**Kick-off: touch probe for small mills**

Owners of small CNC mills and routers ask us for a way to find edges, bores and top faces without paper and feeler gauges. We'll build a touch-trigger probe: it sits in the stopped spindle, a ball-ended stylus meets the work, and the controller stores its position. We expect about 10 a year, each to order for one customer. It is a low-priced product.

**Needs**
- Plain 6.35 mm shank for a quarter-inch collet, with at least 16 mm to grip.
- Below the collet, at most 105 mm long and 65 mm across, lead apart. At most 120 g.
- Touches a pocket floor 30 mm below the top face, and a bore wall 10 mm below it.
- Trips at no more than 8 N from below and 1.5 N from any side.
- After the trip the ball can yield 4 mm, upward and to each side, while the mill stops. The push then stays within 15 N upward and 2 N sideways.
- No false signal while the machine moves, up to 5 m/s².
- Repeated touches from the same side agree within 0.02 mm.
- The customer can bring the ball onto the spindle's axis, on the machine.

**Signal**
- The controller's input is pulled up to 5 V through 4.7 kilohms. There is no other supply.
- A broken lead must read as a touch. The circuit stays isolated from the spindle.
- The lead plugs into a two-way header of 3.96 mm pitch, clipped beside the spindle.

**Use and care**
- Dry workshop, coolant off, fine chips about.
- The owner can see dirt inside without opening the probe, and can clean it and change worn parts with hand tools.

**Our shop**
We work sheet plastics and small turned parts. There is no money for moulds, and we can't grind or harden. One person assembles each probe at a bench.

## Design

## What a touch has to do

The stylus must leave a rest position, open a circuit, yield 4 mm and return to the same place within 0.02 mm. The input supplies only 5 V / 4.7 kilohms = 1.1 mA, so the sensor has to be a bare switch. A normally closed one makes a broken wire read as a touch.

| Choice | Option | Result |
| --- | --- | --- |
| Seat | Pivoted stylus on a microswitch | 0.01 mm of play in a pivot 20 mm across moves a ball 68 mm below by 0.03 mm. Out |
| | Strain gauges | Need an amplifier and a supply. Out |
| | Three pins on six balls | One rest position, and the seat is itself the switch. Chosen |
| Stylus mount | On an M3 stem from the hub | The stem bends about 0.2 mm at the ball before a side trip. Out |
| | M6 thread in the 13 mm hub | Its 3 mm radius cuts the pin holes' points at 2.8 mm and leaves only 0.5 mm of open gap between each pin and the stylus. Out |
| | Plate on three standoffs | About 0.02 mm of bending in the plate. Chosen |
| Discs, plate and tube | Aluminium | About 44 g more (29 cm³ × 1.5 g/cm³), which passes 120 g, and hides the dirt. Out |
| | Acrylic | Light, insulating, clear where needed. Chosen |

## A seat that is also the switch

Three 3 mm pins point outward at 120 degrees, each lying between two 4 mm balls at radius 11.5 mm. At a 45 degree contact angle the two balls of a pair stand 4.95 mm apart, centre to centre, so 0.95 mm of gap insulates them. Two copper links and the pins put the three contacts in series; any pin that lifts opens the loop.

I estimate that the seat centres itself only up to a friction of about 0.31. Dry steel has about 0.45, so each pair is packed with contact grease. Balls and pins are bought hard, since we can't harden.

Each ball stands in a 4.04 mm pocket whose wall rises about 0.5 mm past its middle. The wall takes the thrust and the epoxy only retains.

## Springs between false trips and a soft touch

Three springs of 0.67 N/mm, compressed 3.1 mm, give 6.2 N. Sideways, the cage rocks over one seat (lever 11.5 mm) or two (5.75 mm):

- hardest direction: 6.2 × 11.5 / 68 = 1.05 N
- easiest direction: 6.2 × 5.75 / 68 = 0.52 N

The cage weighs about 33 g. At 5 m/s² it pushes with 0.17 N, below the easiest trip even if it all acted at the ball.

At 4 mm of lift the springs give 3 × 0.67 × 7.1 = 14.3 N. They are then 3.6 mm long, against 2.4 mm solid. The hub meets the top disc at this point. Each spring stands round a standoff's stud, which leaves the middle free for the hub and its stop.

## The cage through the floor

The carrier disc holds the pins. Three 23 mm standoffs pass through openings in the floor to a lobed plate, which carries the stylus. The brass stem from the hub is only a pilot: it centres the stylus and ends 1 mm short of its socket's bottom, so it strains nothing.

The fixed pillars run through 7.5 mm holes in the carrier. Their 1.25 mm of play keeps a lifted cage from twisting out of its seats.

The stylus tapers from 5.5 to 2 mm, which it reaches 11 mm above the ball's middle, and from there to 1.6 mm. A single taper would be 3 mm thick at the edge of a wall 10 mm deep; it would lean there after the trip and leave 3.7 mm of yield. At 4 mm the stem comes 10 × 4 / 68 = 0.59 mm nearer to the edge, so its radius there must stay below 1.75 - 0.59 = 1.16 mm. It is 0.98 mm.

Under 2 N at the ball the worst bending stress is about 28 MPa, where the stem is 2 mm thick; at the root of the 1.45 mm peg that carries the ball it is 11 MPa. Before a side trip the stylus bends by less than 0.01 mm.

## Drum height and clamp

Three 14 mm pillars alone set the drum's height. The tube ends 0.4 mm short of the top disc, so the clamp never passes through it. An M3 at 0.2 N m gives about 330 N; at the lobed plate's 4 mm holes that is 330 / 26 mm² = 13 MPa under a washer. Spring washers keep the tie studs and the stylus tight as the acrylic creeps. The carrier nuts and plate screws have only plain washers in the model, and must get spring washers too. Those under the carrier nuts raise the springs' seats by 0.5 mm, which the choice of spring must allow for. Nothing is pressed into acrylic, which cracks.

## Putting the ball on the axis

Clearances through ring, floor, hub and standoffs may leave the ball up to 1.4 mm off, by my addition. Three set screws in the ring on top bear on a 20 degree dovetail of the shank. They shift the drum 1.5 mm each way and pull the collar down with about 200 N (3 × 330 N × 0.2, after friction).

## Pieces at ten a year

No piece needs a mould or die.

| Piece | Material | Process and what it asks |
| --- | --- | --- |
| Floor, top disc, carrier | Acrylic | Milled on the router; the critical seats of each in one set-up |
| Lobed plate | Acrylic | Laser-cut; clearance holes only |
| Tube | Acrylic | Turned from cast tube, drilled, polished |
| Hub | Acetal | Turned, tapped, cross-drilled in a jig; takes press fits |
| Shank | Stainless steel 303 | Turned |
| Centring ring | Aluminium 6061-T6 | Laser-cut, then drilled and tapped from the side for three set screws; the plate's rolled faces are its seats |
| Stylus | Stainless steel 420 | Turned from hexagon bar, tip first |
| Springs | Spring steel | Coiled, ends closed |
| Links | Copper | Bent wire |

Bought: balls, pins, drilled 3.5 mm tip ball, standoffs, pillars, M3 and M6 hardware, crimp stop, grommet, sleeve, plug and contacts.

## Lead

Links and wires lie sunk in the floor, away from chips and cage. A sleeve crimped on both wires sits in a pocket and takes any pull. The pair leaves through a grommet, twisted, and runs about 90 mm to the plug.

## Assembly and service

1. Stand the tie studs on their heads through the ring; add top disc, washers, pillars and springs.
2. Press the pins into the hub and bed them in the carrier; add stem and standoffs; lay this on the springs.
3. Solder links and wires to the balls in a separate nest, away from the acrylic, then glue them into the floor. Tack the tube to the floor with silicone.
4. Grease the balls, lower the floor over the studs, tighten the nuts.
5. Fit stylus and plate, then shank and set screws, then sleeve and plug.
6. Centre the ball against an indicator and calibrate in a ring gauge.

For service, the plate and three nuts come off and the floor lifts away. With its balls and lead it is the spare part. The plug's contacts are too wide for the tube's 4 mm hole, so they are crimped on after the new lead is threaded through.

## Check against the brief

| Target | Verdict |
| --- | --- |
| Shank 6.35 mm, 16 mm grip | Met: 19 mm, without the end chamfer |
| 105 mm long, 65 mm across | Met: 92.4 mm from the stud heads, 58 mm over the grommet |
| 120 g | Met: about 90 g, with the pieces added up |
| Floor at 30 mm, wall at 10 mm | Met: 37.5 mm and 17 mm |
| Trip 8 N and 1.5 N | Met: 6.5 N and 1.1 N with the cage's weight |
| Yield 4 mm | Met sideways, also on a wall 10 mm deep: at 4 mm the stem still clears the edge by 1.16 - 0.98 = 0.18 mm. Upward not shown: the hub stops at 18 - 14 = 4.0 mm, with nothing left for tolerances, so it must be made shorter by their sum |
| Push 15 N and 2 N | Met only at the springs' nominal rate: 14.6 N and at most 1.9 N. Springs 3% stiffer would pass 15 N, so this stays open: the spring needs a lower rate and more free length, and each set is to be tested |
| No false signal at 5 m/s² | Met by calculation |
| 0.02 mm repeat | To be tested |
| Ball onto the axis | Not sure yet: 1.5 mm of shift for an estimated 1.4 mm of error at worst. The error must be added up from toleranced drawings, and the ring's bore widened if 1.5 mm falls short |
| Signal, header, broken lead, isolation | Met: normally closed loop, two-way 3.96 mm plug, about 0.8 mm from pins to earthed metal at full tilt, and 0.25 mm if a fully lifted cage slides against a pillar |
| Dirt visible, hand tools | Met: clear tube and floor; screws, nuts and peelable silicone. Worn balls change with the floor, which also takes crimping pliers; worn pins change with the carrier and hub |
| Fine chips about | Open: they can get in round the standoffs and the hub and through the 0.4 mm gap above the tube, bridge the two balls of a pair and hide a touch. These openings need soft seals, which aren't in the model yet |
| Low price | Not costed: bought pieces, material and bench hours are to be priced before release |

Weak spots I accept:

- On straight walls deeper than 17 mm the stem touches before the ball. Deeper than 11 mm it leans on the edge before the full 4 mm of yield.
- Side force, and with it the bending before the trip, changes by a factor of two with direction, so each direction needs its own calibration.
- The floor is open round the standoffs, so the probe stays a dry tool and wants a yearly cleaning and fresh grease.
- The stud heads stand 0.15 mm above the collar, so a wide collet nut must stop short of them.

design.py (build123d, millimetres) builds the pieces and their assembly, and ends with product, the parts list, where each made piece names the folder of its shop programs. Its other words: bodies: what moves as one, the first standing still; joins: how the copies of a body hold; joints: a tree, each at 0 in the pose drawn; after: joints that move first; stops: copies that meet at the end of a range; springs: their two ends; cables: drawn only; order: each copy with the way it comes from, and how far; show: about six seconds of the product at work; stands: false if it is held, hung or bolted down; mounted: what a wall, door or bench holds; part_of: the larger machine; yearly: how many are made in a year; spec: the ratings, loads, sizes and flows of such a product; turn: leaves its place by turning; tools: tool points with their payload.

FILE: design.py
"""Touch-trigger probe for a small CNC mill: a stylus cage on three pins and six balls, in a clear drum."""

import math

from build123d import *


# The probe's own frame: z along the shank, z = 0 under the floor, x through a standoff.
SHEET = 3
WAYS = 3
STEP = 360 // WAYS
SEAT_START = STEP // 2
POST_ANGLES = [STEP * k for k in range(WAYS)]
SEAT_ANGLES = [SEAT_START + a for a in POST_ANGLES]
POST_R = 17.5  # standoffs, and the tie studs midway between them
EDGE, CHAMFER = 0.3, 0.5
FIT = 0.2  # play of the acrylic pilots, on the diameter
DRILL_ANGLE = 118

# Standard parts
M3, M3_PITCH, M3_TAP, M3_CLEAR, M3_END = 3, 0.5, 2.5, 3.4, 0.35
M6, M6_PITCH, M6_END = 6, 1, 0.7
WASHER = {M3: (3.2, 7), M6: (6.4, 12)}  # bore and outside of the plain washers, and of the DIN 137 spring washers, which are drawn flat
WASHER_T = 0.5  # 0.2 N m on an M3 gives 330 N, and 13 MPa at most on the acrylic under a washer
NUT_AF = {M3: 5.5, M6: 10}
NUT_H = {M3: 2.4, M6: 5.2}  # ISO 4032
THIN_H = {M3: 1.5, M6: 3}  # ISO 4035
PAN_D, PAN_H, PAN_RIM, CROWN_D = 5.6, 2.4, 1, 2.6  # ISO 7045 M3
BUTTON_D, BUTTON_H, BUTTON_RIM, BUTTON_KEY, BUTTON_SOCKET = 5.7, 1.65, 0.25, 2, 1.1  # ISO 7380 M3
SET_KEY, SET_SOCKET = 1.5, 2  # ISO 4026 M3

# Drum. The three pillars alone set its height: the tube stands on the floor, and ends short of the top disc.
DRUM_D, DRUM_H = 57, 21
FLOOR_T = 4  # deep enough to hold the balls above their middles
CEILING = DRUM_H - SHEET
TUBE_GAP = 0.4  # takes up all that a pillar, its washers, their recesses and the tube can stray together
TUBE_H = CEILING - TUBE_GAP
TUBE_BORE, REBATE_D = 50.5, 52  # the floor lies flush in the rebate
RECESS_D = WASHER[M3][1] + FIT  # the pillars' washers lie flush, clear of the contact pins
PILLAR_D, PILLAR_BORE, PILLAR_LENGTH = 5, 3.2, CEILING - FLOOR_T
TIE_LENGTH = 35  # under their heads
EXIT_D, EXIT_Z = 4, 3.5  # hole for the lead

# Floor
HUB_HOLE_D = 15
WINDOW_IN, WINDOW_W, WINDOW_CORNER = 11.5, 9.5, 3

# Kinematic seat: each pin lies on two balls. It centres itself up to a friction of 0.31; dry steel has 0.45, so it runs in contact grease, at about 0.12.
BALL_D, PIN_D, PIN_LENGTH = 4, 3, 10
CONTACT_ANGLE = 45
SEAT_R, PIN_START = 11.5, 3.5
PIN_Z = 6  # the pins' axes lie in the carrier's underside
BALL_SIDE = (BALL_D + PIN_D) / 2 * math.sin(math.radians(CONTACT_ANGLE))
BALL_Z = PIN_Z - (BALL_D + PIN_D) / 2 * math.cos(math.radians(CONTACT_ANGLE))
BALL_R = math.hypot(SEAT_R, BALL_SIDE)
BALL_ANGLE = SEAT_START - math.degrees(math.atan2(BALL_SIDE, SEAT_R))  # to each side of a standoff
POCKET_D, POCKET_Z = BALL_D + 0.04, BALL_Z - BALL_D / 2  # the wall rises 0.5 past the ball's middle, locates it and takes its thrust

# Ways in the floor: the links and the two wires lie sunk, out of the reach of chips and of the cage
WIRE_D, LINK_WIRE, LINK_TAIL = 1.4, 0.8, 0.8  # 24 AWG lead, and bare links
WAY_W, WAY_DEPTH, WAY_BEND = 1.5, 1.5, 4.5
WAY_Z = FLOOR_T - WAY_DEPTH + WIRE_D / 2
LINK_R = round(BALL_R - math.sqrt(((BALL_D + LINK_WIRE) / 2) ** 2 - (BALL_Z - WAY_Z) ** 2), 2)
LINK_ANGLE = round(2 * BALL_ANGLE)
LANE_ANGLE, LANE_SIDE = SEAT_ANGLES[-1], 6.2  # the pair runs beside the third seat and its pillar
LANE_BEND, LANE_TURN = 5, 14  # and turns square to the tube
BLACK_JOIN, BLACK_SWEEP = 17, 60  # where along the lane the black wire joins it, and its bow from the ball
GREEN_LAP, BLACK_LAP = 7, 0.05  # the stripped ends: degrees round the ring, and share of the way
LANE_END = (LANE_SIDE + LANE_BEND) / math.tan(math.radians(LANE_TURN)) - LANE_BEND / math.sin(math.radians(LANE_TURN))
EXIT_ANGLE = LANE_ANGLE + LANE_TURN
ANCHOR_AT, ANCHOR_LENGTH, ANCHOR_WALL = 19.8, 3, 0.6  # crimped on both wires; a pull on the lead ends at the wall of its pocket
ANCHOR_POCKET_W, ANCHOR_POCKET_LENGTH, ANCHOR_CORNER = 5.7, ANCHOR_LENGTH + FIT, 0.8
ANCHOR_POCKET_AT, ANCHOR_POCKET_Z = ANCHOR_AT + ANCHOR_LENGTH - ANCHOR_POCKET_LENGTH / 2, FLOOR_T - WAY_DEPTH - ANCHOR_WALL

# Rated overtravel: 4 mm at the ball, upward and to each side. To tilt, the cage rocks over its seats, and its middle rises.
LIFT, TILT = 4, 3.4
TWIST = 3  # play about the shank while it is off the seats, which take it out again
ROCK_LIFT = round(SEAT_R * math.sin(math.radians(TILT)) + 0.05, 1)

# Carrier and hub
CARRIER_D = 46
CARRIER_TIE_D = 7.5  # clears the tie pillars
CARRIER_TOP = PIN_Z + SHEET
GROOVE_W, GROOVE_DEPTH = PIN_D + 0.1, PIN_D / 2  # room for epoxy
HUB_D, HUB_TOP = 13, CEILING - LIFT  # the top disc stops it
STEM_LENGTH, STEM_HEAD_D, STEM_SEAT_Z = 25, 6, 9  # the stem's head sets its reach
PIN_HOLE_D, PIN_HOLE_DEPTH = 2.9, 2.85  # 0.1 press in acetal; the pin stops on the drill's cone

# Standoffs and lobed plate
POST_AF, POST_LENGTH = 5, 23
POST_STUD, POST_THREAD = 8, 8
POST_TOP = PIN_Z - WASHER_T
PLATE_TOP = POST_TOP - POST_LENGTH - WASHER_T
PLATE_Z = PLATE_TOP - SHEET
PLATE_R, LOBE_W, LOBE_CORNER, WAIST_R = 24, 13.5, 4.5, 14
PLATE_SCREW_LENGTH, PLATE_HOLE_D = 10, 4  # the plate floats under its screws until the stem has centred the stylus
PLATE_BORE = M6 + FIT

# Stylus. Its hexagon is turned with it, so that the face under the plate is square to the ball. Lengths count from its upper end.
STYLUS_TOP, TIP_Z, TIP_D = -13.5, -62, 3.5
HEX_START = STYLUS_TOP - PLATE_Z
HEX_END = HEX_START + NUT_H[M6]
STYLUS_THREAD = HEX_START - 2 * M6_PITCH  # a plain pilot is left in the plate
SOCKET_D, SOCKET_MOUTH_D, SOCKET_DEPTH = 3.1, 3.7, 3.5  # the stem is only a pilot: it ends 1 short of the bottom, and strains neither plate nor carrier
STYLUS_D, TAPER_START, NECK_D = 5.5, 23, 1.6
SLIM_D, SLIM_AT = 2, STYLUS_TOP - TIP_Z - 11  # 11 above the ball's middle: at full tilt the stem clears the edge of a wall 10 deep
PEG_D, PEG_LENGTH, TIP_HOLE_D, TIP_HOLE = 1.45, 1.9, 1.5, 2  # the peg stands on the bottom of the ball's hole
NECK_END = round(STYLUS_TOP - TIP_Z + TIP_HOLE - TIP_D / 2 - PEG_LENGTH, 2)

# Springs: 0.67 N/mm and 2.1 N each, so the probe trips at 6.2 N endwise and at 0.5 to 1.1 N sideways; 14.3 N at full lift.
SPRING_D, SPRING_COILS = 5, 4
SPRING_WIRE, SPRING_FREE = 0.4, 10.7
SPRING_POCKET_D, SPRING_POCKET_Z = 5.5, 19.5
SPRING_Z = CARRIER_TOP + WASHER_T + NUT_H[M3]
SPRING_FITTED = round(SPRING_POCKET_Z - SPRING_Z, 1)

# Shank and centring. Three screws in the ring bear on the shank's dovetail: they shift the whole drum 1.5 each way, and draw the collar down on the ring with 200 N.
# The ball strays 1.4 at most: ring and floor on the tie studs 0.4, pockets 0.3, hub and stem 0.25, wedge of the sheets 0.2,
# and 0.25 from the pillars and the standoffs, which are matched within 0.05 in threes, with their washers.
CENTRING = 1.5
RING_D, RING_T, ARM_W, ARM_ROOT = 20, 6, 7, 3
RING_TOP = DRUM_H + RING_T
SHANK_D, SHANK_LENGTH = 6.35, 21  # for a 1/4 inch ER collet
COLLAR_D, COLLAR_T = 16, 1.5
FOOT_D, FOOT_LENGTH, FOOT_LAND = 8, 5.5, 0.6
DOVETAIL_NECK_D, DOVETAIL_ANGLE = 6, 20
DOVETAIL_START = FOOT_LENGTH - FOOT_LAND - (FOOT_D - DOVETAIL_NECK_D) / 2 / math.tan(math.radians(DOVETAIL_ANGLE))
RING_BORE = FOOT_D + 2 * CENTRING
SET_LENGTH = 8
SET_TIP_R = DOVETAIL_NECK_D / 2 + (RING_T / 2 + M3 / 2 - M3_END - DOVETAIL_START) * math.tan(math.radians(DOVETAIL_ANGLE))

# Lead and plug
TWISTS = 8
SLEEVE_WALL, SLEEVE_RUN_IN = 0.2, 5
SLEEVE_BOW = [(-5.1, 0, -22), (-2.8, 0, -13), (-1.4, 0, -4)]  # behind the plug, in its frame
GROMMET_LIP_D, GROMMET_LIP, GROMMET_LENGTH = 5.5, 1, 2
PLUG_T, PLUG_W, PLUG_LENGTH, PLUG_PITCH = 6.2, 8.5, 16.5, 3.96  # mates with a two-way 3.96 mm header
PLUG_WINDOW_T, PLUG_WINDOW_W, PLUG_GROOVE_W, PLUG_GROOVE = 3.4, 1.5, 0.5, 1.5
LATCH_W, LATCH_SLOT_W, LATCH_SLOT_Z = 6, 1.4, 13.5
RIB_W, RIB_TOP = 1.2, 9  # the latch's tail is two ribs
DIMPLE_D, DIMPLE_DEPTH, DIMPLE_OUT, DIMPLE_Z = 0.8, 0.3, 0.5, 6.3
LATCH = [(0, 1.5), (3.6, 1.5), (3.6, 2), (2, 9), (2.2, 12), (3.4, 15), (3.2, 16.5), (0.5, 16.5), (0.5, 15), (1.2, 15), (1.2, 12.5), (0, 12.5)]  # out from the side, along
CAVITY_T, CAVITY_W, CAVITY_LENGTH = 4.2, 2.6, 14.5
CONTACT_LENGTH, CRIMP_LENGTH, CRIMP_D, CRIMP_X, PIN_SLOT = 8, 4, 2.2, -0.9, 1.2
LANCE_Z, LANCE_LENGTH, LANCE_OUT, LANCE_W = 8, 2.5, 0.4, 1.2  # latches the contact in the plug
CONTACT_Z = CAVITY_LENGTH - CONTACT_LENGTH - CRIMP_LENGTH

SPIN = 67
LOBE_ANGLE = SPIN + math.degrees(math.asin((LOBE_W / 2 - LOBE_CORNER) / (PLATE_R - LOBE_CORNER)))
LOBE_FOOT = (PLATE_R - LOBE_CORNER) * math.sin(math.radians(LOBE_ANGLE)) + LOBE_CORNER
LEAN = math.degrees(math.atan2(DRUM_D / 2 - LOBE_FOOT, EDGE - PLATE_Z))
POSE = Rot(LEAN - 90, 0, 0) * Pos(0, -DRUM_D / 2, -EDGE) * Rot(0, 0, SPIN)
PLUG_POSE = Location((59.5, -22.5, 91), (5, -7, -20))
LEAD_COURSE = [(35.5, -1.8, 20), (42.5, -6, 27), (48, -9, 36.5), (53.5, -13, 50)]

UP = (Align.CENTER, Align.CENTER, Align.MIN)
DOWN = (Align.CENTER, Align.CENTER, Align.MAX)


def polar(r, angle):
    return r * math.cos(math.radians(angle)), r * math.sin(math.radians(angle))


def drill_point(d):
    return d / 2 / math.tan(math.radians(DRILL_ANGLE / 2))


BALL_CENTRES = [polar(BALL_R, a + side * BALL_ANGLE) for a in POST_ANGLES for side in (-1, 1)]


# Made pieces


def make_shank():
    """z = 0 under the collar; the dovetail hangs in the centring ring."""
    with BuildPart() as shank:
        with BuildSketch(Plane.XZ):
            Polygon((0, 0), (0, -FOOT_LENGTH), (FOOT_D / 2, -FOOT_LENGTH), (FOOT_D / 2, FOOT_LAND - FOOT_LENGTH), (DOVETAIL_NECK_D / 2, -DOVETAIL_START), (DOVETAIL_NECK_D / 2, 0), align=None)
        revolve(axis=Axis.Z)
        chamfer(shank.faces().sort_by(Axis.Z)[0].edges(), EDGE)
        Cylinder(SHANK_D / 2, SHANK_LENGTH, align=UP)
        chamfer(shank.faces().sort_by(Axis.Z)[-1].edges(), CHAMFER)
        Cylinder(COLLAR_D / 2, COLLAR_T, align=UP)
        chamfer(shank.edges().filter_by(GeomType.CIRCLE).group_by(SortBy.RADIUS)[-1].sort_by(Axis.Z)[-1], CHAMFER)
    return shank.part


def ring_outline():
    """A boss with an arm to each tie stud."""
    with BuildSketch() as spider:
        Circle(RING_D / 2)
        with PolarLocations(POST_R / 2, WAYS, SEAT_START):
            SlotCenterToCenter(POST_R, ARM_W)
        roots = [v for v in spider.vertices() if abs(Vector(v).length - RING_D / 2) < 0.01 and abs(v.Y) > 0.01]
        fillet(roots, ARM_ROOT)
    return spider.sketch


def make_centring_ring():
    """z = 0 on the top disc. Its arms carry the probe's loads straight to the pillars."""
    outline = ring_outline()
    with BuildPart() as ring:
        extrude(outline, amount=RING_T)
        Hole(RING_BORE / 2)
        with PolarLocations(POST_R, WAYS, SEAT_START):
            Hole(M3_CLEAR / 2)
        for angle in POST_ANGLES:
            with Locations(Plane((0, 0, RING_T / 2), z_dir=(*polar(1, angle), 0))):
                Cylinder(M3 / 2, RING_D, align=UP, mode=Mode.SUBTRACT)
    return ring.part


def make_top_disc():
    """z = 0 at its underside."""
    with BuildPart() as top:
        Cylinder(DRUM_D / 2, SHEET, align=UP)
        with PolarLocations(POST_R, WAYS):
            Cylinder(SPRING_POCKET_D / 2, SPRING_POCKET_Z - CEILING, align=UP, mode=Mode.SUBTRACT)
        chamfer([mouth.edge() for mouth in top.faces().sort_by(Axis.Z)[0].inner_wires()], EDGE)
        with PolarLocations(POST_R, WAYS, SEAT_START):
            Cylinder(RECESS_D / 2, WASHER_T, align=UP, mode=Mode.SUBTRACT)
            Hole(M3_CLEAR / 2)
    return top.part


def make_tube():
    """z = 0 at its lower end; the lead's hole looks along +x."""
    with BuildPart() as tube:
        Cylinder(DRUM_D / 2, TUBE_H, align=UP)
        Hole(TUBE_BORE / 2)
        Cylinder(REBATE_D / 2, FLOOR_T, align=UP, mode=Mode.SUBTRACT)
        ends = tube.faces().sort_by(Axis.Z)
        chamfer([*ends[0].edges(), *ends[-1].edges()], EDGE)
        with BuildSketch(Plane.YZ):
            with Locations((0, EXIT_Z)):
                Circle(EXIT_D / 2)
        extrude(amount=DRUM_D, mode=Mode.SUBTRACT)
    return tube.part


def window_outline():
    """A standoff's opening in the floor: round outside, drawn out toward the middle."""
    with BuildSketch() as window:
        with Locations((WINDOW_IN, 0)):
            Rectangle(POST_R - WINDOW_IN, WINDOW_W, align=(Align.MIN, Align.CENTER))
        fillet(window.vertices().group_by(Axis.X)[0], WINDOW_CORNER)
        with Locations((POST_R, 0)):
            Circle(WINDOW_W / 2)
    return window.sketch


def wire_way(side):
    """The middle of one wire's way out of the floor, in the lane's frame: +1 the green one, from the ring of the links; -1 the black one, from its ball."""
    lane = LANE_SIDE + side * WIRE_D / 2
    with BuildLine() as way:
        if side > 0:
            branch = math.degrees(math.asin((lane + WAY_BEND) / (LINK_R + WAY_BEND)))
            bow = CenterArc(polar(LINK_R + WAY_BEND, branch), WAY_BEND, 180 + branch, 90 - branch)
        else:
            bow = CenterArc((BLACK_JOIN, lane - WAY_BEND), WAY_BEND, 90 + BLACK_SWEEP, -BLACK_SWEEP)
        Line(bow @ 1, (LANE_END, lane))
        CenterArc((LANE_END, LANE_SIDE + LANE_BEND), LANE_SIDE + LANE_BEND - lane, -90, LANE_TURN)
    return way.wire()


def make_floor():
    """z = 0 at its underside."""
    window, ways = window_outline(), [wire_way(side) for side in (1, -1)]
    with BuildPart() as floor:
        Cylinder((REBATE_D - FIT) / 2, FLOOR_T, align=UP)
        Hole(HUB_HOLE_D / 2)
        chamfer(floor.faces().sort_by(Axis.Z)[-1].edges(), EDGE)
        with BuildSketch():
            with PolarLocations(0, WAYS):
                add(window)
        extrude(amount=FLOOR_T, mode=Mode.SUBTRACT)
        with Locations((0, 0, FLOOR_T)):
            with PolarLocations(POST_R, WAYS, SEAT_START):
                CounterBoreHole(M3_CLEAR / 2, RECESS_D / 2, WASHER_T)
        with Locations(*[(x, y, POCKET_Z) for x, y in BALL_CENTRES]):
            Cylinder(POCKET_D / 2, FLOOR_T, align=UP, mode=Mode.SUBTRACT)
        lane = Plane.XY.offset(FLOOR_T).rotated((0, 0, LANE_ANGLE))
        with BuildSketch(lane):
            Circle(LINK_R + WAY_W / 2)
            Circle(LINK_R - WAY_W / 2, mode=Mode.SUBTRACT)
            for way in ways:
                SlotArc(way, WAY_W)
        extrude(amount=-WAY_DEPTH, mode=Mode.SUBTRACT)
        with BuildSketch(lane):
            with Locations((ANCHOR_POCKET_AT, LANE_SIDE)):
                RectangleRounded(ANCHOR_POCKET_LENGTH, ANCHOR_POCKET_W, ANCHOR_CORNER)
        extrude(amount=ANCHOR_POCKET_Z - FLOOR_T, mode=Mode.SUBTRACT)
    return floor.part


def make_carrier():
    """z = 0 at its underside, where the pins are bedded in three grooves."""
    with BuildPart() as carrier:
        Cylinder(CARRIER_D / 2, SHEET, align=UP)
        with BuildSketch():
            with PolarLocations(POST_R / 2, WAYS, SEAT_START):
                Rectangle(POST_R, GROOVE_W)
        extrude(amount=GROOVE_DEPTH, mode=Mode.SUBTRACT)
        Hole((HUB_D + FIT) / 2)
        with PolarLocations(POST_R, WAYS):
            Hole(M3_CLEAR / 2)
        with PolarLocations(POST_R, WAYS, SEAT_START):
            Hole(CARRIER_TIE_D / 2)
    return carrier.part


def make_hub():
    """z = 0 at its lower end. It hangs on the three pins, and keeps them apart."""
    with BuildPart() as hub:
        Cylinder(HUB_D / 2, HUB_TOP, align=UP)
        chamfer(hub.edges().filter_by(GeomType.CIRCLE), CHAMFER)
        with Locations((0, 0, HUB_TOP)):
            CounterBoreHole(M3 / 2, STEM_HEAD_D / 2, HUB_TOP - STEM_SEAT_Z)
        for angle in SEAT_ANGLES:
            with Locations(Plane((*polar(HUB_D / 2 - PIN_HOLE_DEPTH, angle), PIN_Z), z_dir=(*polar(1, angle), 0))):
                Cylinder(PIN_HOLE_D / 2, HUB_D / 2, align=UP, mode=Mode.SUBTRACT)
                Cone(0, PIN_HOLE_D / 2, drill_point(PIN_HOLE_D), align=DOWN, mode=Mode.SUBTRACT)
    return hub.part


def lobed_outline():
    """Three arms with hollow sides and blunt ends."""
    with BuildSketch() as arm:
        Rectangle(2 * PLATE_R, LOBE_W, align=(Align.MIN, Align.CENTER))
        Circle(PLATE_R, mode=Mode.INTERSECT)
        fillet(arm.vertices().group_by(Axis.Y)[0].sort_by(Axis.X)[-1:] + arm.vertices().group_by(Axis.Y)[-1].sort_by(Axis.X)[-1:], LOBE_CORNER)
    with BuildSketch() as lobes:
        with PolarLocations(0, WAYS):
            add(arm.sketch)
        fillet(lobes.vertices().sort_by_distance((0, 0, 0))[:WAYS], WAIST_R)
    return lobes.sketch


def make_lobed_plate():
    """z = 0 at its underside."""
    outline = lobed_outline()
    with BuildPart() as plate:
        extrude(outline, amount=SHEET)
        Hole(PLATE_BORE / 2)
        with PolarLocations(POST_R, WAYS):
            Hole(PLATE_HOLE_D / 2)
    return plate.part


def make_stylus():
    """z = 0 at its upper end."""
    hexagon = make_nut(M6, NUT_H[M6])
    with BuildPart() as stylus:
        with BuildSketch(Plane.XZ):
            with BuildLine():
                Polyline((0, 0), (M6 / 2 - M6_END, 0), (M6 / 2, -M6_END), (M6 / 2, -HEX_END), (STYLUS_D / 2, -HEX_END), (STYLUS_D / 2, -TAPER_START), (SLIM_D / 2, -SLIM_AT),
                         (NECK_D / 2, -NECK_END), (PEG_D / 2, -NECK_END), (PEG_D / 2, -NECK_END - PEG_LENGTH), (0, -NECK_END - PEG_LENGTH), close=True)
            make_face()
        revolve(axis=Axis.Z)
        with Locations((0, 0, -HEX_END)):
            add(hexagon)
        CounterSinkHole(SOCKET_D / 2, SOCKET_MOUTH_D / 2, SOCKET_DEPTH, 90)
        with Locations((0, 0, -SOCKET_DEPTH)):
            Cone(0, SOCKET_D / 2, drill_point(SOCKET_D), align=DOWN, mode=Mode.SUBTRACT)
    return stylus.part


def make_spring():
    """The room that the coil takes when it is fitted"""
    with BuildPart() as spring:
        Cylinder(SPRING_D / 2, SPRING_FITTED, align=UP)
        Hole(SPRING_D / 2 - SPRING_WIRE)
    return spring.part


def make_link():
    """A bow of bare copper wire about the origin, from a ball of one seat to a ball of the next."""
    with BuildPart() as link:
        with BuildLine() as path:
            bow = CenterArc((0, 0), LINK_R, -LINK_ANGLE / 2, LINK_ANGLE)
            tail = Line(bow @ 0 - (bow % 0) * LINK_TAIL, bow @ 0)
            Line(bow @ 1, bow @ 1 + (bow % 1) * LINK_TAIL)
        with BuildSketch(Plane(tail @ 0, z_dir=tail % 0)):
            Circle(LINK_WIRE / 2)
        sweep(path=path.wire())
    return link.part


# Bought pieces


def make_nut(d, height):
    flat = NUT_AF[d] / 2
    with BuildPart() as nut:
        with BuildSketch(Plane.XZ):
            Polygon((d / 2, 0), (0.98 * flat, 0), (flat + height / 2 / math.tan(math.radians(30)), height / 2), (0.98 * flat, height), (d / 2, height), align=None)
        revolve(axis=Axis.Z)
        with BuildSketch():
            RegularPolygon(flat, 6, major_radius=False)
        extrude(amount=height, mode=Mode.INTERSECT)
    return nut.part


def make_washer(d):
    bore, outside = WASHER[d]
    with BuildPart() as washer:
        Cylinder(outside / 2, WASHER_T, align=UP)
        Hole(bore / 2)
    return washer.part


def screw_blank(length, head_d, head_h, rim):
    """An M3 screw with a domed head; z = 0 under the head."""
    with BuildPart() as screw:
        with BuildSketch(Plane.XZ):
            with BuildLine():
                Polyline((CROWN_D / 2, head_h), (0, head_h), (0, 0), (head_d / 2, 0), (head_d / 2, rim))
                RadiusArc((CROWN_D / 2, head_h), (head_d / 2, rim), head_d / 2)
            make_face()
        revolve(axis=Axis.Z)
        Cylinder(M3 / 2, length, align=DOWN)
        chamfer(screw.faces().sort_by(Axis.Z)[0].edges(), M3_END)
    return screw.part


def make_pan_screw(length):
    blank = screw_blank(length, PAN_D, PAN_H, PAN_RIM)
    with BuildPart() as screw:
        add(blank)
        with BuildSketch(Plane.XY.offset(PAN_H)):  # cross recess
            Rectangle(M3, M3 / 4)
            Rectangle(M3 / 4, M3)
        extrude(amount=PAN_RIM - PAN_H, mode=Mode.SUBTRACT)
    return screw.part


def make_tie_stud():
    blank = screw_blank(TIE_LENGTH, BUTTON_D, BUTTON_H, BUTTON_RIM)
    with BuildPart() as screw:
        add(blank)
        with BuildSketch(Plane.XY.offset(BUTTON_H)):
            RegularPolygon(BUTTON_KEY / 2, 6, major_radius=False)
        extrude(amount=-BUTTON_SOCKET, mode=Mode.SUBTRACT)
    return screw.part


def make_centring_screw():
    """A set screw with a flat point; z = 0 at its socket."""
    with BuildPart() as screw:
        Cylinder(M3 / 2, SET_LENGTH, align=DOWN)
        chamfer(screw.edges().filter_by(GeomType.CIRCLE), M3_END)
        with BuildSketch():
            RegularPolygon(SET_KEY / 2, 6, major_radius=False)
        extrude(amount=-SET_SOCKET, mode=Mode.SUBTRACT)
    return screw.part


def make_tie_pillar():
    """A plain spacer; z = 0 at its lower end."""
    with BuildPart() as pillar:
        Cylinder(PILLAR_D / 2, PILLAR_LENGTH, align=UP)
        Hole(PILLAR_BORE / 2)
    return pillar.part


def make_standoff():
    """z = 0 at its shoulder; the stud also centres a spring."""
    with BuildPart() as post:
        with BuildSketch():
            RegularPolygon(POST_AF / 2, 6, major_radius=False)
        extrude(amount=-POST_LENGTH)
        Cylinder(M3 / 2, POST_STUD, align=UP)
        chamfer(post.faces().sort_by(Axis.Z)[-1].edges(), M3_END)
        with Locations((0, 0, -POST_LENGTH)):
            Cylinder(M3 / 2, POST_THREAD, align=UP, mode=Mode.SUBTRACT)
    return post.part


def make_contact_pin():
    with BuildPart() as pin:
        Cylinder(PIN_D / 2, PIN_LENGTH, align=UP)
        chamfer(pin.edges().filter_by(GeomType.CIRCLE), EDGE)
    return pin.part


def make_contact_ball():
    with BuildPart() as ball:
        Sphere(BALL_D / 2)
    return ball.part


def make_tip_ball():
    with BuildPart() as ball:
        Sphere(TIP_D / 2)
        with Locations((0, 0, TIP_D / 2)):
            Cylinder(TIP_HOLE_D / 2, TIP_HOLE, align=DOWN, mode=Mode.SUBTRACT)
    return ball.part


def make_cord_anchor():
    """As crimped on the two wires, which run along z and lie side by side along y."""
    with BuildPart() as anchor:
        with BuildSketch():
            SlotCenterToCenter(WIRE_D, WIRE_D + 2 * ANCHOR_WALL, rotation=90)
            SlotCenterToCenter(WIRE_D, WIRE_D, rotation=90, mode=Mode.SUBTRACT)
        extrude(amount=ANCHOR_LENGTH)
    return anchor.part


def make_grommet():
    """z = 0 under its lip; it keeps the wires off the edge of the hole, and carries no pull."""
    with BuildPart() as grommet:
        Cylinder(GROMMET_LIP_D / 2, GROMMET_LIP, align=UP)
        fillet(grommet.faces().sort_by(Axis.Z)[-1].edges(), CHAMFER)
        Cylinder((EXIT_D - FIT) / 2, GROMMET_LENGTH, align=DOWN)
        chamfer(grommet.faces().sort_by(Axis.Z)[0].edges(), EDGE)
        Hole(WIRE_D)
    return grommet.part


def make_sleeve():
    """Heat-shrink over the two wires, side by side; in the plug's frame."""
    with BuildPart() as sleeve:
        with BuildLine():
            bow = ThreePointArc(*SLEEVE_BOW)
        with BuildSketch(Plane(bow @ 0, x_dir=(0, 1, 0), z_dir=bow % 0)):
            SlotCenterToCenter(WIRE_D, WIRE_D + 2 * SLEEVE_WALL)
            SlotCenterToCenter(WIRE_D, WIRE_D, mode=Mode.SUBTRACT)
        sweep(path=bow)
    return sleeve.part


def make_plug():
    """z = 0 where the wires go in; the latch, which also keys it, is on the -x side."""
    with BuildPart() as plug:
        Box(PLUG_T, PLUG_W, PLUG_LENGTH, align=UP)
        fillet(plug.edges().filter_by(Axis.Z), EDGE)
        with Locations((0, 0, PLUG_LENGTH)):
            Box(PLUG_T, PLUG_GROOVE_W, PLUG_GROOVE, align=DOWN, mode=Mode.SUBTRACT)
        with BuildSketch(Plane.XZ):
            Polygon(*[(-PLUG_T / 2 - out, along) for out, along in LATCH], align=None)
        extrude(amount=LATCH_W / 2, both=True)
        with Locations((-PLUG_T / 2, 0, LATCH_SLOT_Z)):
            Box(PLUG_T, LATCH_SLOT_W, PLUG_LENGTH, align=(Align.MAX, Align.CENTER, Align.MIN), mode=Mode.SUBTRACT)
        with Locations((-PLUG_T / 2, 0, 0)):
            Box(PLUG_T, LATCH_W - 2 * RIB_W, RIB_TOP, align=(Align.MAX, Align.CENTER, Align.MIN), mode=Mode.SUBTRACT)
        with Locations(Plane((-PLUG_T / 2 - DIMPLE_OUT, -LATCH_W / 2, DIMPLE_Z), z_dir=(0, 1, 0))):  # the mould's gate
            Cylinder(DIMPLE_D / 2, DIMPLE_DEPTH, align=UP, mode=Mode.SUBTRACT)
        with GridLocations(0, PLUG_PITCH, 1, 2):
            Box(CAVITY_T, CAVITY_W, CAVITY_LENGTH, align=UP, mode=Mode.SUBTRACT)
            Box(PLUG_WINDOW_T, PLUG_WINDOW_W, PLUG_LENGTH, align=UP, mode=Mode.SUBTRACT)
            with Locations((CAVITY_T / 2, 0, LANCE_Z)):  # window for the contact's lance
                Box(PLUG_T - CAVITY_T, PLUG_WINDOW_W, LANCE_LENGTH, align=UP, mode=Mode.SUBTRACT)
    return plug.part


def make_plug_contact():
    """z = 0 at the wire's end of the crimp."""
    with BuildPart() as contact:
        with Locations((CRIMP_X, 0)):
            Cylinder(CRIMP_D / 2, CRIMP_LENGTH, align=UP)
            Hole(WIRE_D / 2)
        with Locations((0, 0, CRIMP_LENGTH)):
            Box(CAVITY_T, CAVITY_W, CONTACT_LENGTH, align=UP)
        with BuildSketch(Plane.XZ):
            with Locations((CAVITY_T / 2, LANCE_Z - CONTACT_Z)):
                Polygon((0, 0), (LANCE_OUT, 0), (0, LANCE_LENGTH), align=None)
        extrude(amount=LANCE_W / 2, both=True)
        with Locations((-CRIMP_X, 0, CRIMP_LENGTH + 1)):  # for a 1.14 mm square post
            Box(PIN_SLOT, PIN_SLOT, CONTACT_LENGTH, align=UP, mode=Mode.SUBTRACT)
    return contact.part


# Places

FLIP, OUTWARD = Rot(180, 0, 0), Rot(0, 90, 0)
CONTACT_PLACES = [PLUG_POSE * Pos(0, side * PLUG_PITCH / 2, CONTACT_Z) for side in (1, -1)]


def at(z, r=0, angle=0, turn=0):
    """A place in the probe's own frame."""
    return POSE * Rot(0, 0, angle) * Pos(r, 0, z) * Rot(0, 0, turn)


def point(z, r=0, angle=0):
    return at(z, r, angle).position


def outward(angle):
    return point(0, 1, angle) - point(0)


def behind_plug(*xyz):
    return (PLUG_POSE * Pos(*xyz)).position


ABOVE = point(1) - point(0)
PLUG_FRONT, PLUG_ROW = behind_plug(0, 0, 1) - PLUG_POSE.position, behind_plug(0, 1, 0) - PLUG_POSE.position


def wire(side):
    """Points and directions of one wire, from its ball to its contact: +1 the green one, -1 the black one."""
    lane, way, in_lane = side * WIRE_D / 2, wire_way(side), at(WAY_Z, angle=LANE_ANGLE)
    stops = [(point(WAY_Z, LINK_R, angle), outward(angle - 90)) for angle in (BALL_ANGLE - GREEN_LAP, BALL_ANGLE / 2)] if side > 0 else []
    first, count = 0 if side > 0 else BLACK_LAP, 7
    for share in (first + (1 - first) * k / count for k in range(count)):
        stops.append(((in_lane * Pos(way @ share)).position, (in_lane * Pos(way % share)).position - in_lane.position))
    stops += [((at(EXIT_Z, r, EXIT_ANGLE) * Pos(0, lane, 0)).position, outward(EXIT_ANGLE)) for r in (DRUM_D / 2 - GROMMET_LENGTH, DRUM_D / 2)]
    sleeve = ThreePointArc(*[behind_plug(*p) for p in SLEEVE_BOW])
    course = Spline(point(EXIT_Z, DRUM_D / 2 + GROMMET_LIP, EXIT_ANGLE), *LEAD_COURSE, sleeve @ 0 - (sleeve % 0) * SLEEVE_RUN_IN, sleeve @ 0)
    steps, rate = 4 * TWISTS, 2 * math.pi * TWISTS / course.length
    for k in range(1, steps):  # a quarter of a twist each; the last one runs out into the sleeve
        share = k / (steps + 1)
        along, flat = course % share, outward(EXIT_ANGLE + 90) * (1 - share) + PLUG_ROW * share
        across = along.cross(flat).cross(along).normalized().rotate(Axis((0, 0, 0), along), 90 * k)
        stops.append((course @ share + across * lane, (along + along.cross(across) * lane * rate).normalized()))
    stops += [(sleeve @ share + PLUG_ROW * lane, sleeve % share) for share in (0, 0.5, 1)]
    stops.append(((CONTACT_PLACES[side < 0] * Pos(CRIMP_X, 0, 0)).position, PLUG_FRONT))
    return [["drum", *stop] for stop in stops]


if __name__ == "__main__":
    washer, nut, tie_pillar = make_washer(M3), make_nut(M3, NUT_H[M3]), make_tie_pillar()
    ball, pin, link, spring, standoff = make_contact_ball(), make_contact_pin(), make_link(), make_spring(), make_standoff()
    tie_stud, plate_screw, centring_screw, plug_contact = make_tie_stud(), make_pan_screw(PLATE_SCREW_LENGTH), make_centring_screw(), make_plug_contact()
    assembly = Compound(children=[
        at(0) * make_floor(),  # Floor-1
        at(0, angle=EXIT_ANGLE) * make_tube(),  # Tube-1
        at(CEILING) * make_top_disc(),  # Top disc-1
        at(DRUM_H) * make_centring_ring(),  # Centring ring-1
        *[at(DRUM_H + RING_T / 2, SET_TIP_R + SET_LENGTH, a) * OUTWARD * centring_screw for a in POST_ANGLES],  # Centring screw
        at(RING_TOP) * make_shank(),  # Shank-1
        *[at(RING_TOP, POST_R, a) * tie_stud for a in SEAT_ANGLES],  # Tie stud
        *[at(z, POST_R, a) * washer for z in (-WASHER_T, FLOOR_T - WASHER_T, CEILING) for a in SEAT_ANGLES],  # Tie washer
        *[at(-2 * WASHER_T, POST_R, a) * washer for a in SEAT_ANGLES],  # Tie spring washer
        *[at(-2 * WASHER_T - NUT_H[M3], POST_R, a, 30) * nut for a in SEAT_ANGLES],  # Tie nut
        *[at(FLOOR_T, POST_R, a) * tie_pillar for a in SEAT_ANGLES],  # Tie pillar
        *[POSE * Pos(x, y, BALL_Z) * ball for x, y in BALL_CENTRES],  # Contact ball
        *[at(WAY_Z, angle=a) * link for a in POST_ANGLES[1:]],  # Link
        at(WAY_Z, ANCHOR_AT, LANE_ANGLE) * Pos(0, LANE_SIDE, 0) * OUTWARD * make_cord_anchor(),  # Cord anchor-1
        at(EXIT_Z, DRUM_D / 2, EXIT_ANGLE) * OUTWARD * make_grommet(),  # Grommet-1
        PLUG_POSE * make_sleeve(),  # Sleeve-1
        PLUG_POSE * make_plug(),  # Plug-1
        *[place * plug_contact for place in CONTACT_PLACES],  # Plug contact
        at(PIN_Z) * make_carrier(),  # Carrier-1
        at(0) * make_hub(),  # Hub-1
        *[at(PIN_Z, PIN_START, a) * OUTWARD * pin for a in SEAT_ANGLES],  # Contact pin
        at(STEM_SEAT_Z) * make_pan_screw(STEM_LENGTH),  # Stem-1
        at(0) * FLIP * make_nut(M3, THIN_H[M3]),  # Stem nut-1
        *[at(POST_TOP, POST_R, a) * standoff for a in POST_ANGLES],  # Standoff
        *[at(z, POST_R, a) * washer for z in (POST_TOP, CARRIER_TOP) for a in POST_ANGLES],  # Carrier washer
        *[at(CARRIER_TOP + WASHER_T, POST_R, a) * nut for a in POST_ANGLES],  # Carrier nut
        *[at(SPRING_Z, POST_R, a) * spring for a in POST_ANGLES],  # Spring
        at(PLATE_Z) * make_lobed_plate(),  # Lobed plate-1
        *[at(z, POST_R, a) * washer for z in (PLATE_TOP, PLATE_Z - WASHER_T) for a in POST_ANGLES],  # Plate washer
        *[at(PLATE_Z - WASHER_T, POST_R, a) * FLIP * plate_screw for a in POST_ANGLES],  # Plate screw
        at(STYLUS_TOP, turn=5) * make_stylus(),  # Stylus-1
        at(PLATE_TOP) * make_washer(M6),  # Stylus washer-1
        at(PLATE_TOP + WASHER_T) * make_washer(M6),  # Stylus spring washer-1
        at(PLATE_TOP + 2 * WASHER_T) * make_nut(M6, THIN_H[M6]),  # Stylus lock nut-1
        at(TIP_Z) * make_tip_ball(),  # Tip ball-1
    ])


def copies(name, first=1, count=WAYS):
    return [f"{name}-{k}" for k in range(first, first + count)]


def put(names, direction, travel):
    return {"put": [names] if isinstance(names, str) else names, "from": direction, "travel": travel}


def thread(d, pitch, z0, z1, male=True):
    return {"male": male, "d": d, "pitch": pitch, "from": [0, 0, z0], "to": [0, 0, z1]}


def rock(tilt, lean):
    return [{"move": {"lift": ROCK_LIFT, "stylus.tilt": tilt, "stylus.lean": lean}, "seconds": 0.6}, {"move": {"lift": 0, "stylus.tilt": 0, "stylus.lean": 0}, "seconds": 0.5}]


BELOW = -ABOVE
RED = "#b41414 plastic"
CAGE = ["Carrier-1", "Hub-1", "Stem-1", "Stem nut-1", "Lobed plate-1", "Stylus-1", "Stylus washer-1", "Stylus spring washer-1", "Stylus lock nut-1", "Tip ball-1",
        *copies("Carrier washer", count=2 * WAYS), *copies("Plate washer", count=2 * WAYS),
        *(copy for name in ("Contact pin", "Standoff", "Carrier nut", "Plate screw") for copy in copies(name))]

product = {
    "name": "Touch-trigger probe",
    "yearly": 10,
    "part_of": "CNC mill",
    "pieces": {
        "Floor": {"folder": "floor", "material": "acrylic", "finish": "clear"},
        "Tube": {"folder": "tube", "material": "acrylic", "finish": "clear"},
        "Top disc": {"folder": "top_disc", "material": "acrylic", "finish": RED},
        "Carrier": {"folder": "carrier", "material": "acrylic", "finish": RED},
        "Lobed plate": {"folder": "lobed_plate", "material": "acrylic", "finish": RED},
        "Hub": {"folder": "hub", "material": "acetal (POM)", "finish": "black plastic", "threads": [thread(M3, M3_PITCH, 0, STEM_SEAT_Z, False)]},
        "Shank": {"folder": "shank", "material": "stainless steel 303", "finish": "stainless steel"},
        "Centring ring": {"folder": "centring_ring", "material": "aluminium 6061-T6", "finish": "aluminium",
                          "threads": [{"male": False, "d": M3, "pitch": M3_PITCH, "from": [*polar(RING_D / 2, a), RING_T / 2], "to": [*polar(RING_BORE / 2, a), RING_T / 2]} for a in POST_ANGLES]},
        "Stylus": {"folder": "stylus", "material": "stainless steel 420", "finish": "polished stainless steel", "threads": [thread(M6, M6_PITCH, 0, -STYLUS_THREAD)]},
        "Spring": {"folder": "spring", "material": "spring steel", "finish": "blackened steel"},
        "Link": {"folder": "link", "material": "copper", "finish": "copper"},
        "Centring screw": {"bought": f"ISO4026 M3x{SET_LENGTH}", "finish": "zinc steel"},
        "Standoff": {"bought": f"hexagon spacer M3 x {POST_LENGTH}, {POST_AF} across flats, male-female", "material": "aluminium 6061-T6", "finish": "aluminium", "grams": 1.3,
                     "threads": [thread(M3, M3_PITCH, POST_STUD, 0), thread(M3, M3_PITCH, -POST_LENGTH, POST_THREAD - POST_LENGTH, False)]},
        "Tie pillar": {"bought": f"round spacer {PILLAR_D} x {PILLAR_BORE} x {PILLAR_LENGTH}", "material": "aluminium 6061-T6", "finish": "aluminium", "grams": 0.44},
        "Tie stud": {"bought": f"ISO7380 M3x{TIE_LENGTH}", "finish": "zinc steel"},
        "Tie washer": {"bought": "ISO7089 M3"},
        "Tie spring washer": {"bought": "DIN137 M3", "finish": "zinc steel"},  # keeps the clamp as the acrylic creeps
        "Tie nut": {"bought": "ISO4032 M3"},
        "Contact ball": {"bought": f"ball {BALL_D} mm, grade 25, hardened stainless, nickel-plated, fitted with PAO contact grease", "material": "stainless steel 420", "finish": "nickel", "grams": 0.26},
        "Contact pin": {"bought": f"hardened stainless dowel pin ISO 8734 {PIN_D}x{PIN_LENGTH} C1", "material": "stainless steel 420", "finish": "stainless steel", "grams": 0.55},
        "Stem": {"bought": f"ISO7045 M3x{STEM_LENGTH}", "material": "brass", "finish": "brass"},
        "Stem nut": {"bought": "ISO4035 M3", "material": "brass", "finish": "brass"},
        "Carrier washer": {"bought": "ISO7089 M3"},
        "Carrier nut": {"bought": "ISO4032 M3"},
        "Plate washer": {"bought": "ISO7089 M3"},
        "Plate screw": {"bought": f"ISO7045 M3x{PLATE_SCREW_LENGTH}"},
        "Stylus washer": {"bought": "thin washer M6, 12 x 0.5", "material": "stainless steel 304", "finish": "stainless steel", "grams": 0.32},
        "Stylus spring washer": {"bought": "DIN137 M6", "finish": "zinc steel"},  # 0.5 N m on the nut gives 420 N, and 9 MPa on the plate
        "Stylus lock nut": {"bought": "ISO4035 M6"},
        "Tip ball": {"bought": f"drilled stylus ball {TIP_D} mm, hardened, grade 10", "material": "stainless steel 420", "finish": "polished stainless steel", "grams": 0.15},
        "Cord anchor": {"bought": "oval crimp sleeve, cord stop for two 1.4 mm wires", "material": "brass", "finish": "tin", "grams": 0.13},
        "Grommet": {"bought": "grommet for a 4 mm hole", "material": "PVC", "finish": "clear", "grams": 0.04},
        "Sleeve": {"bought": "heat-shrink sleeve 3.2 mm, 18 long", "material": "polyolefin", "finish": "black rubber", "grams": 0.04},
        "Plug": {"bought": "plug housing, 2 ways, 3.96 mm pitch, with latch", "material": "PA6", "finish": "white plastic", "grams": 0.7},
        "Plug contact": {"bought": "crimp terminal for 3.96 mm plug, 24 AWG, 3 A", "material": "brass", "finish": "tin", "grams": 0.2},
    },
    "bodies": {"drum": [], "springs": copies("Spring"), "cage": CAGE},
    "joins": [
        *[[ball, "Floor-1", "glue"] for ball in copies("Contact ball", count=2 * WAYS)],  # epoxy, which also fills the ring-shaped way and insulates the links
        *[[f"Link-{k}", f"Contact ball-{2 * k + n}", "solder"] for k in (1, 2) for n in (1, 2)],  # tin-bismuth solder and rosin on the nickel: it melts at 138 C, under the balls' temper
        *[[pin, "Hub-1", "press"] for pin in copies("Contact pin")],
        *[[pin, "Carrier-1", "glue"] for pin in copies("Contact pin")],  # epoxy
        ["Tube-1", "Floor-1", "glue"],  # three dabs of clear silicone, which peel off: the floor with its balls and lead is the spare part
        ["Tip ball-1", "Stylus-1", "glue"],  # epoxy
        ["Cord anchor-1", "Floor-1", "glue"],  # silicone, which also keeps the wires down in their ways
        ["Grommet-1", "Tube-1", "glue"],  # silicone
        *[[contact, "Plug-1", "snap"] for contact in copies("Plug contact", count=2)],
    ],
    # No axis has a drive: the mill pushes the ball against the work, and the springs seat the cage again.
    "joints": [
        {"name": "lift", "type": "slide", "on": "drum", "moves": "springs", "at": point(PIN_Z), "axis": ABOVE, "range": [0, LIFT]},
        # Tilt and lean are the rated overtravel, where the mill must have stopped; the cage meets the drum only beyond it
        {"name": "stylus", "type": "ball", "on": "springs", "moves": "cage", "at": point(PIN_Z), "axis": ABOVE,
         "range": {"tilt": [-TILT, TILT], "lean": [-TILT, TILT], "turn": [-TWIST, TWIST]}, "after": {"lift": ROCK_LIFT}},
    ],
    "stops": [{"joint": "lift", "at": 0, "between": ["Contact pin-1", "Contact ball-2"]}, {"joint": "lift", "at": LIFT, "between": ["Hub-1", "Top disc-1"]}],
    "springs": [{"copy": spring, "from": ["cage", point(SPRING_Z, POST_R, a)], "to": ["drum", point(SPRING_POCKET_Z, POST_R, a)]} for spring, a in zip(copies("Spring"), POST_ANGLES)],
    "tools": [{"on": "Tip ball-1", "at": point(TIP_Z), "payload_kg": 0}],
    # One rail: the mill's probe input, pulled up to 5 V through 4.7 kilohms, 1 mA. No motor, brake, encoder or stop button.
    # The one sensor is the seat, three closed contacts in series: plug contact 1, green wire, ball 2, pin 1, ball 3, link 1,
    # ball 4, pin 2, ball 5, link 2, ball 6, pin 3, ball 1, black wire, plug contact 2. Any pin that lifts opens the loop.
    # Each wire is soldered to its ball, crimped in the cord anchor, held by the sleeve and crimped in its contact; these joins aren't listed
    "cables": [
        {"d": WIRE_D, "finish": "#0c6b3c plastic", "through": wire(1)},
        {"d": WIRE_D, "finish": "black plastic", "through": wire(-1)},
    ],
    # The drum is built upside down: the tie studs stand on their heads, and each piece drops over them.
    "order": [
        {"put": ["Centring ring-1"]},
        put(copies("Tie stud"), ABOVE, 40),
        put("Top disc-1", BELOW, 35),
        put(copies("Tie washer", 7), BELOW, 30),
        put(copies("Tie pillar"), BELOW, 30),
        put(copies("Spring"), BELOW, 15),
        {"group": "carrier", "steps": [
            {"put": ["Hub-1"]},
            *[put(pin, outward(a), 6) for pin, a in zip(copies("Contact pin"), SEAT_ANGLES)],
            put("Carrier-1", ABOVE, 12),
            put("Stem-1", ABOVE, 32),  # run in until its head seats
            put("Stem nut-1", BELOW, 18),
            put(copies("Carrier washer", 1), BELOW, 10),
            put(copies("Standoff"), BELOW, 12),
            put(copies("Carrier washer", 4), ABOVE, 10),
            put(copies("Carrier nut"), ABOVE, 10),
        ]},
        put("@carrier", BELOW, 30),
        put(copies("Tie washer", 4), BELOW, 25),
        # Links and wires are soldered to the balls in a phenolic nest that has the floor's pockets and ways, and are washed in alcohol.
        {"group": "seat", "steps": [
            {"put": ["Floor-1"]},
            *[step for k in (1, 2) for step in (
                {"group": f"link {k}", "steps": [{"put": [f"Link-{k}"]}, put(copies("Contact ball", 2 * k + 1, 2), ABOVE, 6)]},
                put(f"@link {k}", ABOVE, 10))],
            put(copies("Contact ball", count=2), ABOVE, 10),  # with the two wires
            put("Tube-1", ABOVE, 10),
            put("Cord anchor-1", ABOVE, 20),  # it drops into its pocket as the wires are drawn out through the tube
            put("Grommet-1", outward(EXIT_ANGLE), 8),
        ]},
        # Each pair of balls is packed with PAO contact grease, which spares acrylic: now, and at a yearly cleaning. It also keeps damp and coolant out of the gap.
        put("@seat", BELOW, 40),
        put(copies("Tie washer", 1), BELOW, 12),
        put(copies("Tie spring washer"), BELOW, 12),
        put(copies("Tie nut"), BELOW, 12),
        {"group": "stylus", "steps": [
            {"put": ["Stylus-1"]},
            put("Tip ball-1", BELOW, 6),
            put("Lobed plate-1", ABOVE, 12),
            put("Stylus washer-1", ABOVE, 8),
            put("Stylus spring washer-1", ABOVE, 8),
            put("Stylus lock nut-1", ABOVE, 8),
            put(copies("Plate washer", 1), ABOVE, 6),
        ]},
        put("@stylus", BELOW, 15),
        put(copies("Plate washer", 4), BELOW, 10),
        put(copies("Plate screw"), BELOW, 15),
        put("Shank-1", ABOVE, 10),
        # On the mill these are set against one another, with an indicator on the ball and the cage untouched on its seats, and tightened to 0.2 N m.
        *[put(screw, outward(a), 10) for screw, a in zip(copies("Centring screw"), POST_ANGLES)],
        put("Sleeve-1", PLUG_FRONT, 25),  # once the lead is twisted; then the contacts are crimped on
        put(copies("Plug contact", count=2), PLUG_FRONT, 10),
        put("Plug-1", PLUG_FRONT, 18),
    ],
    "show": [{"move": {"lift": LIFT}, "seconds": 1}, {"move": {"lift": 0}, "seconds": 0.7}, *rock(TILT, 0), *rock(-TILT, 0), *rock(0, TILT), *rock(0, -TILT)],
    "stands": False,
    "mounted": ["Shank-1"],
    "spec": {
        "grams": 90,
        "volts": 5,
        "loads": [{"on": "Tip ball-1", "newtons": 15, "way": ABOVE, "at": point(TIP_Z)}, {"on": "Tip ball-1", "newtons": 2, "way": outward(0), "at": point(TIP_Z)}],  # the springs' push at full overtravel
    },
}
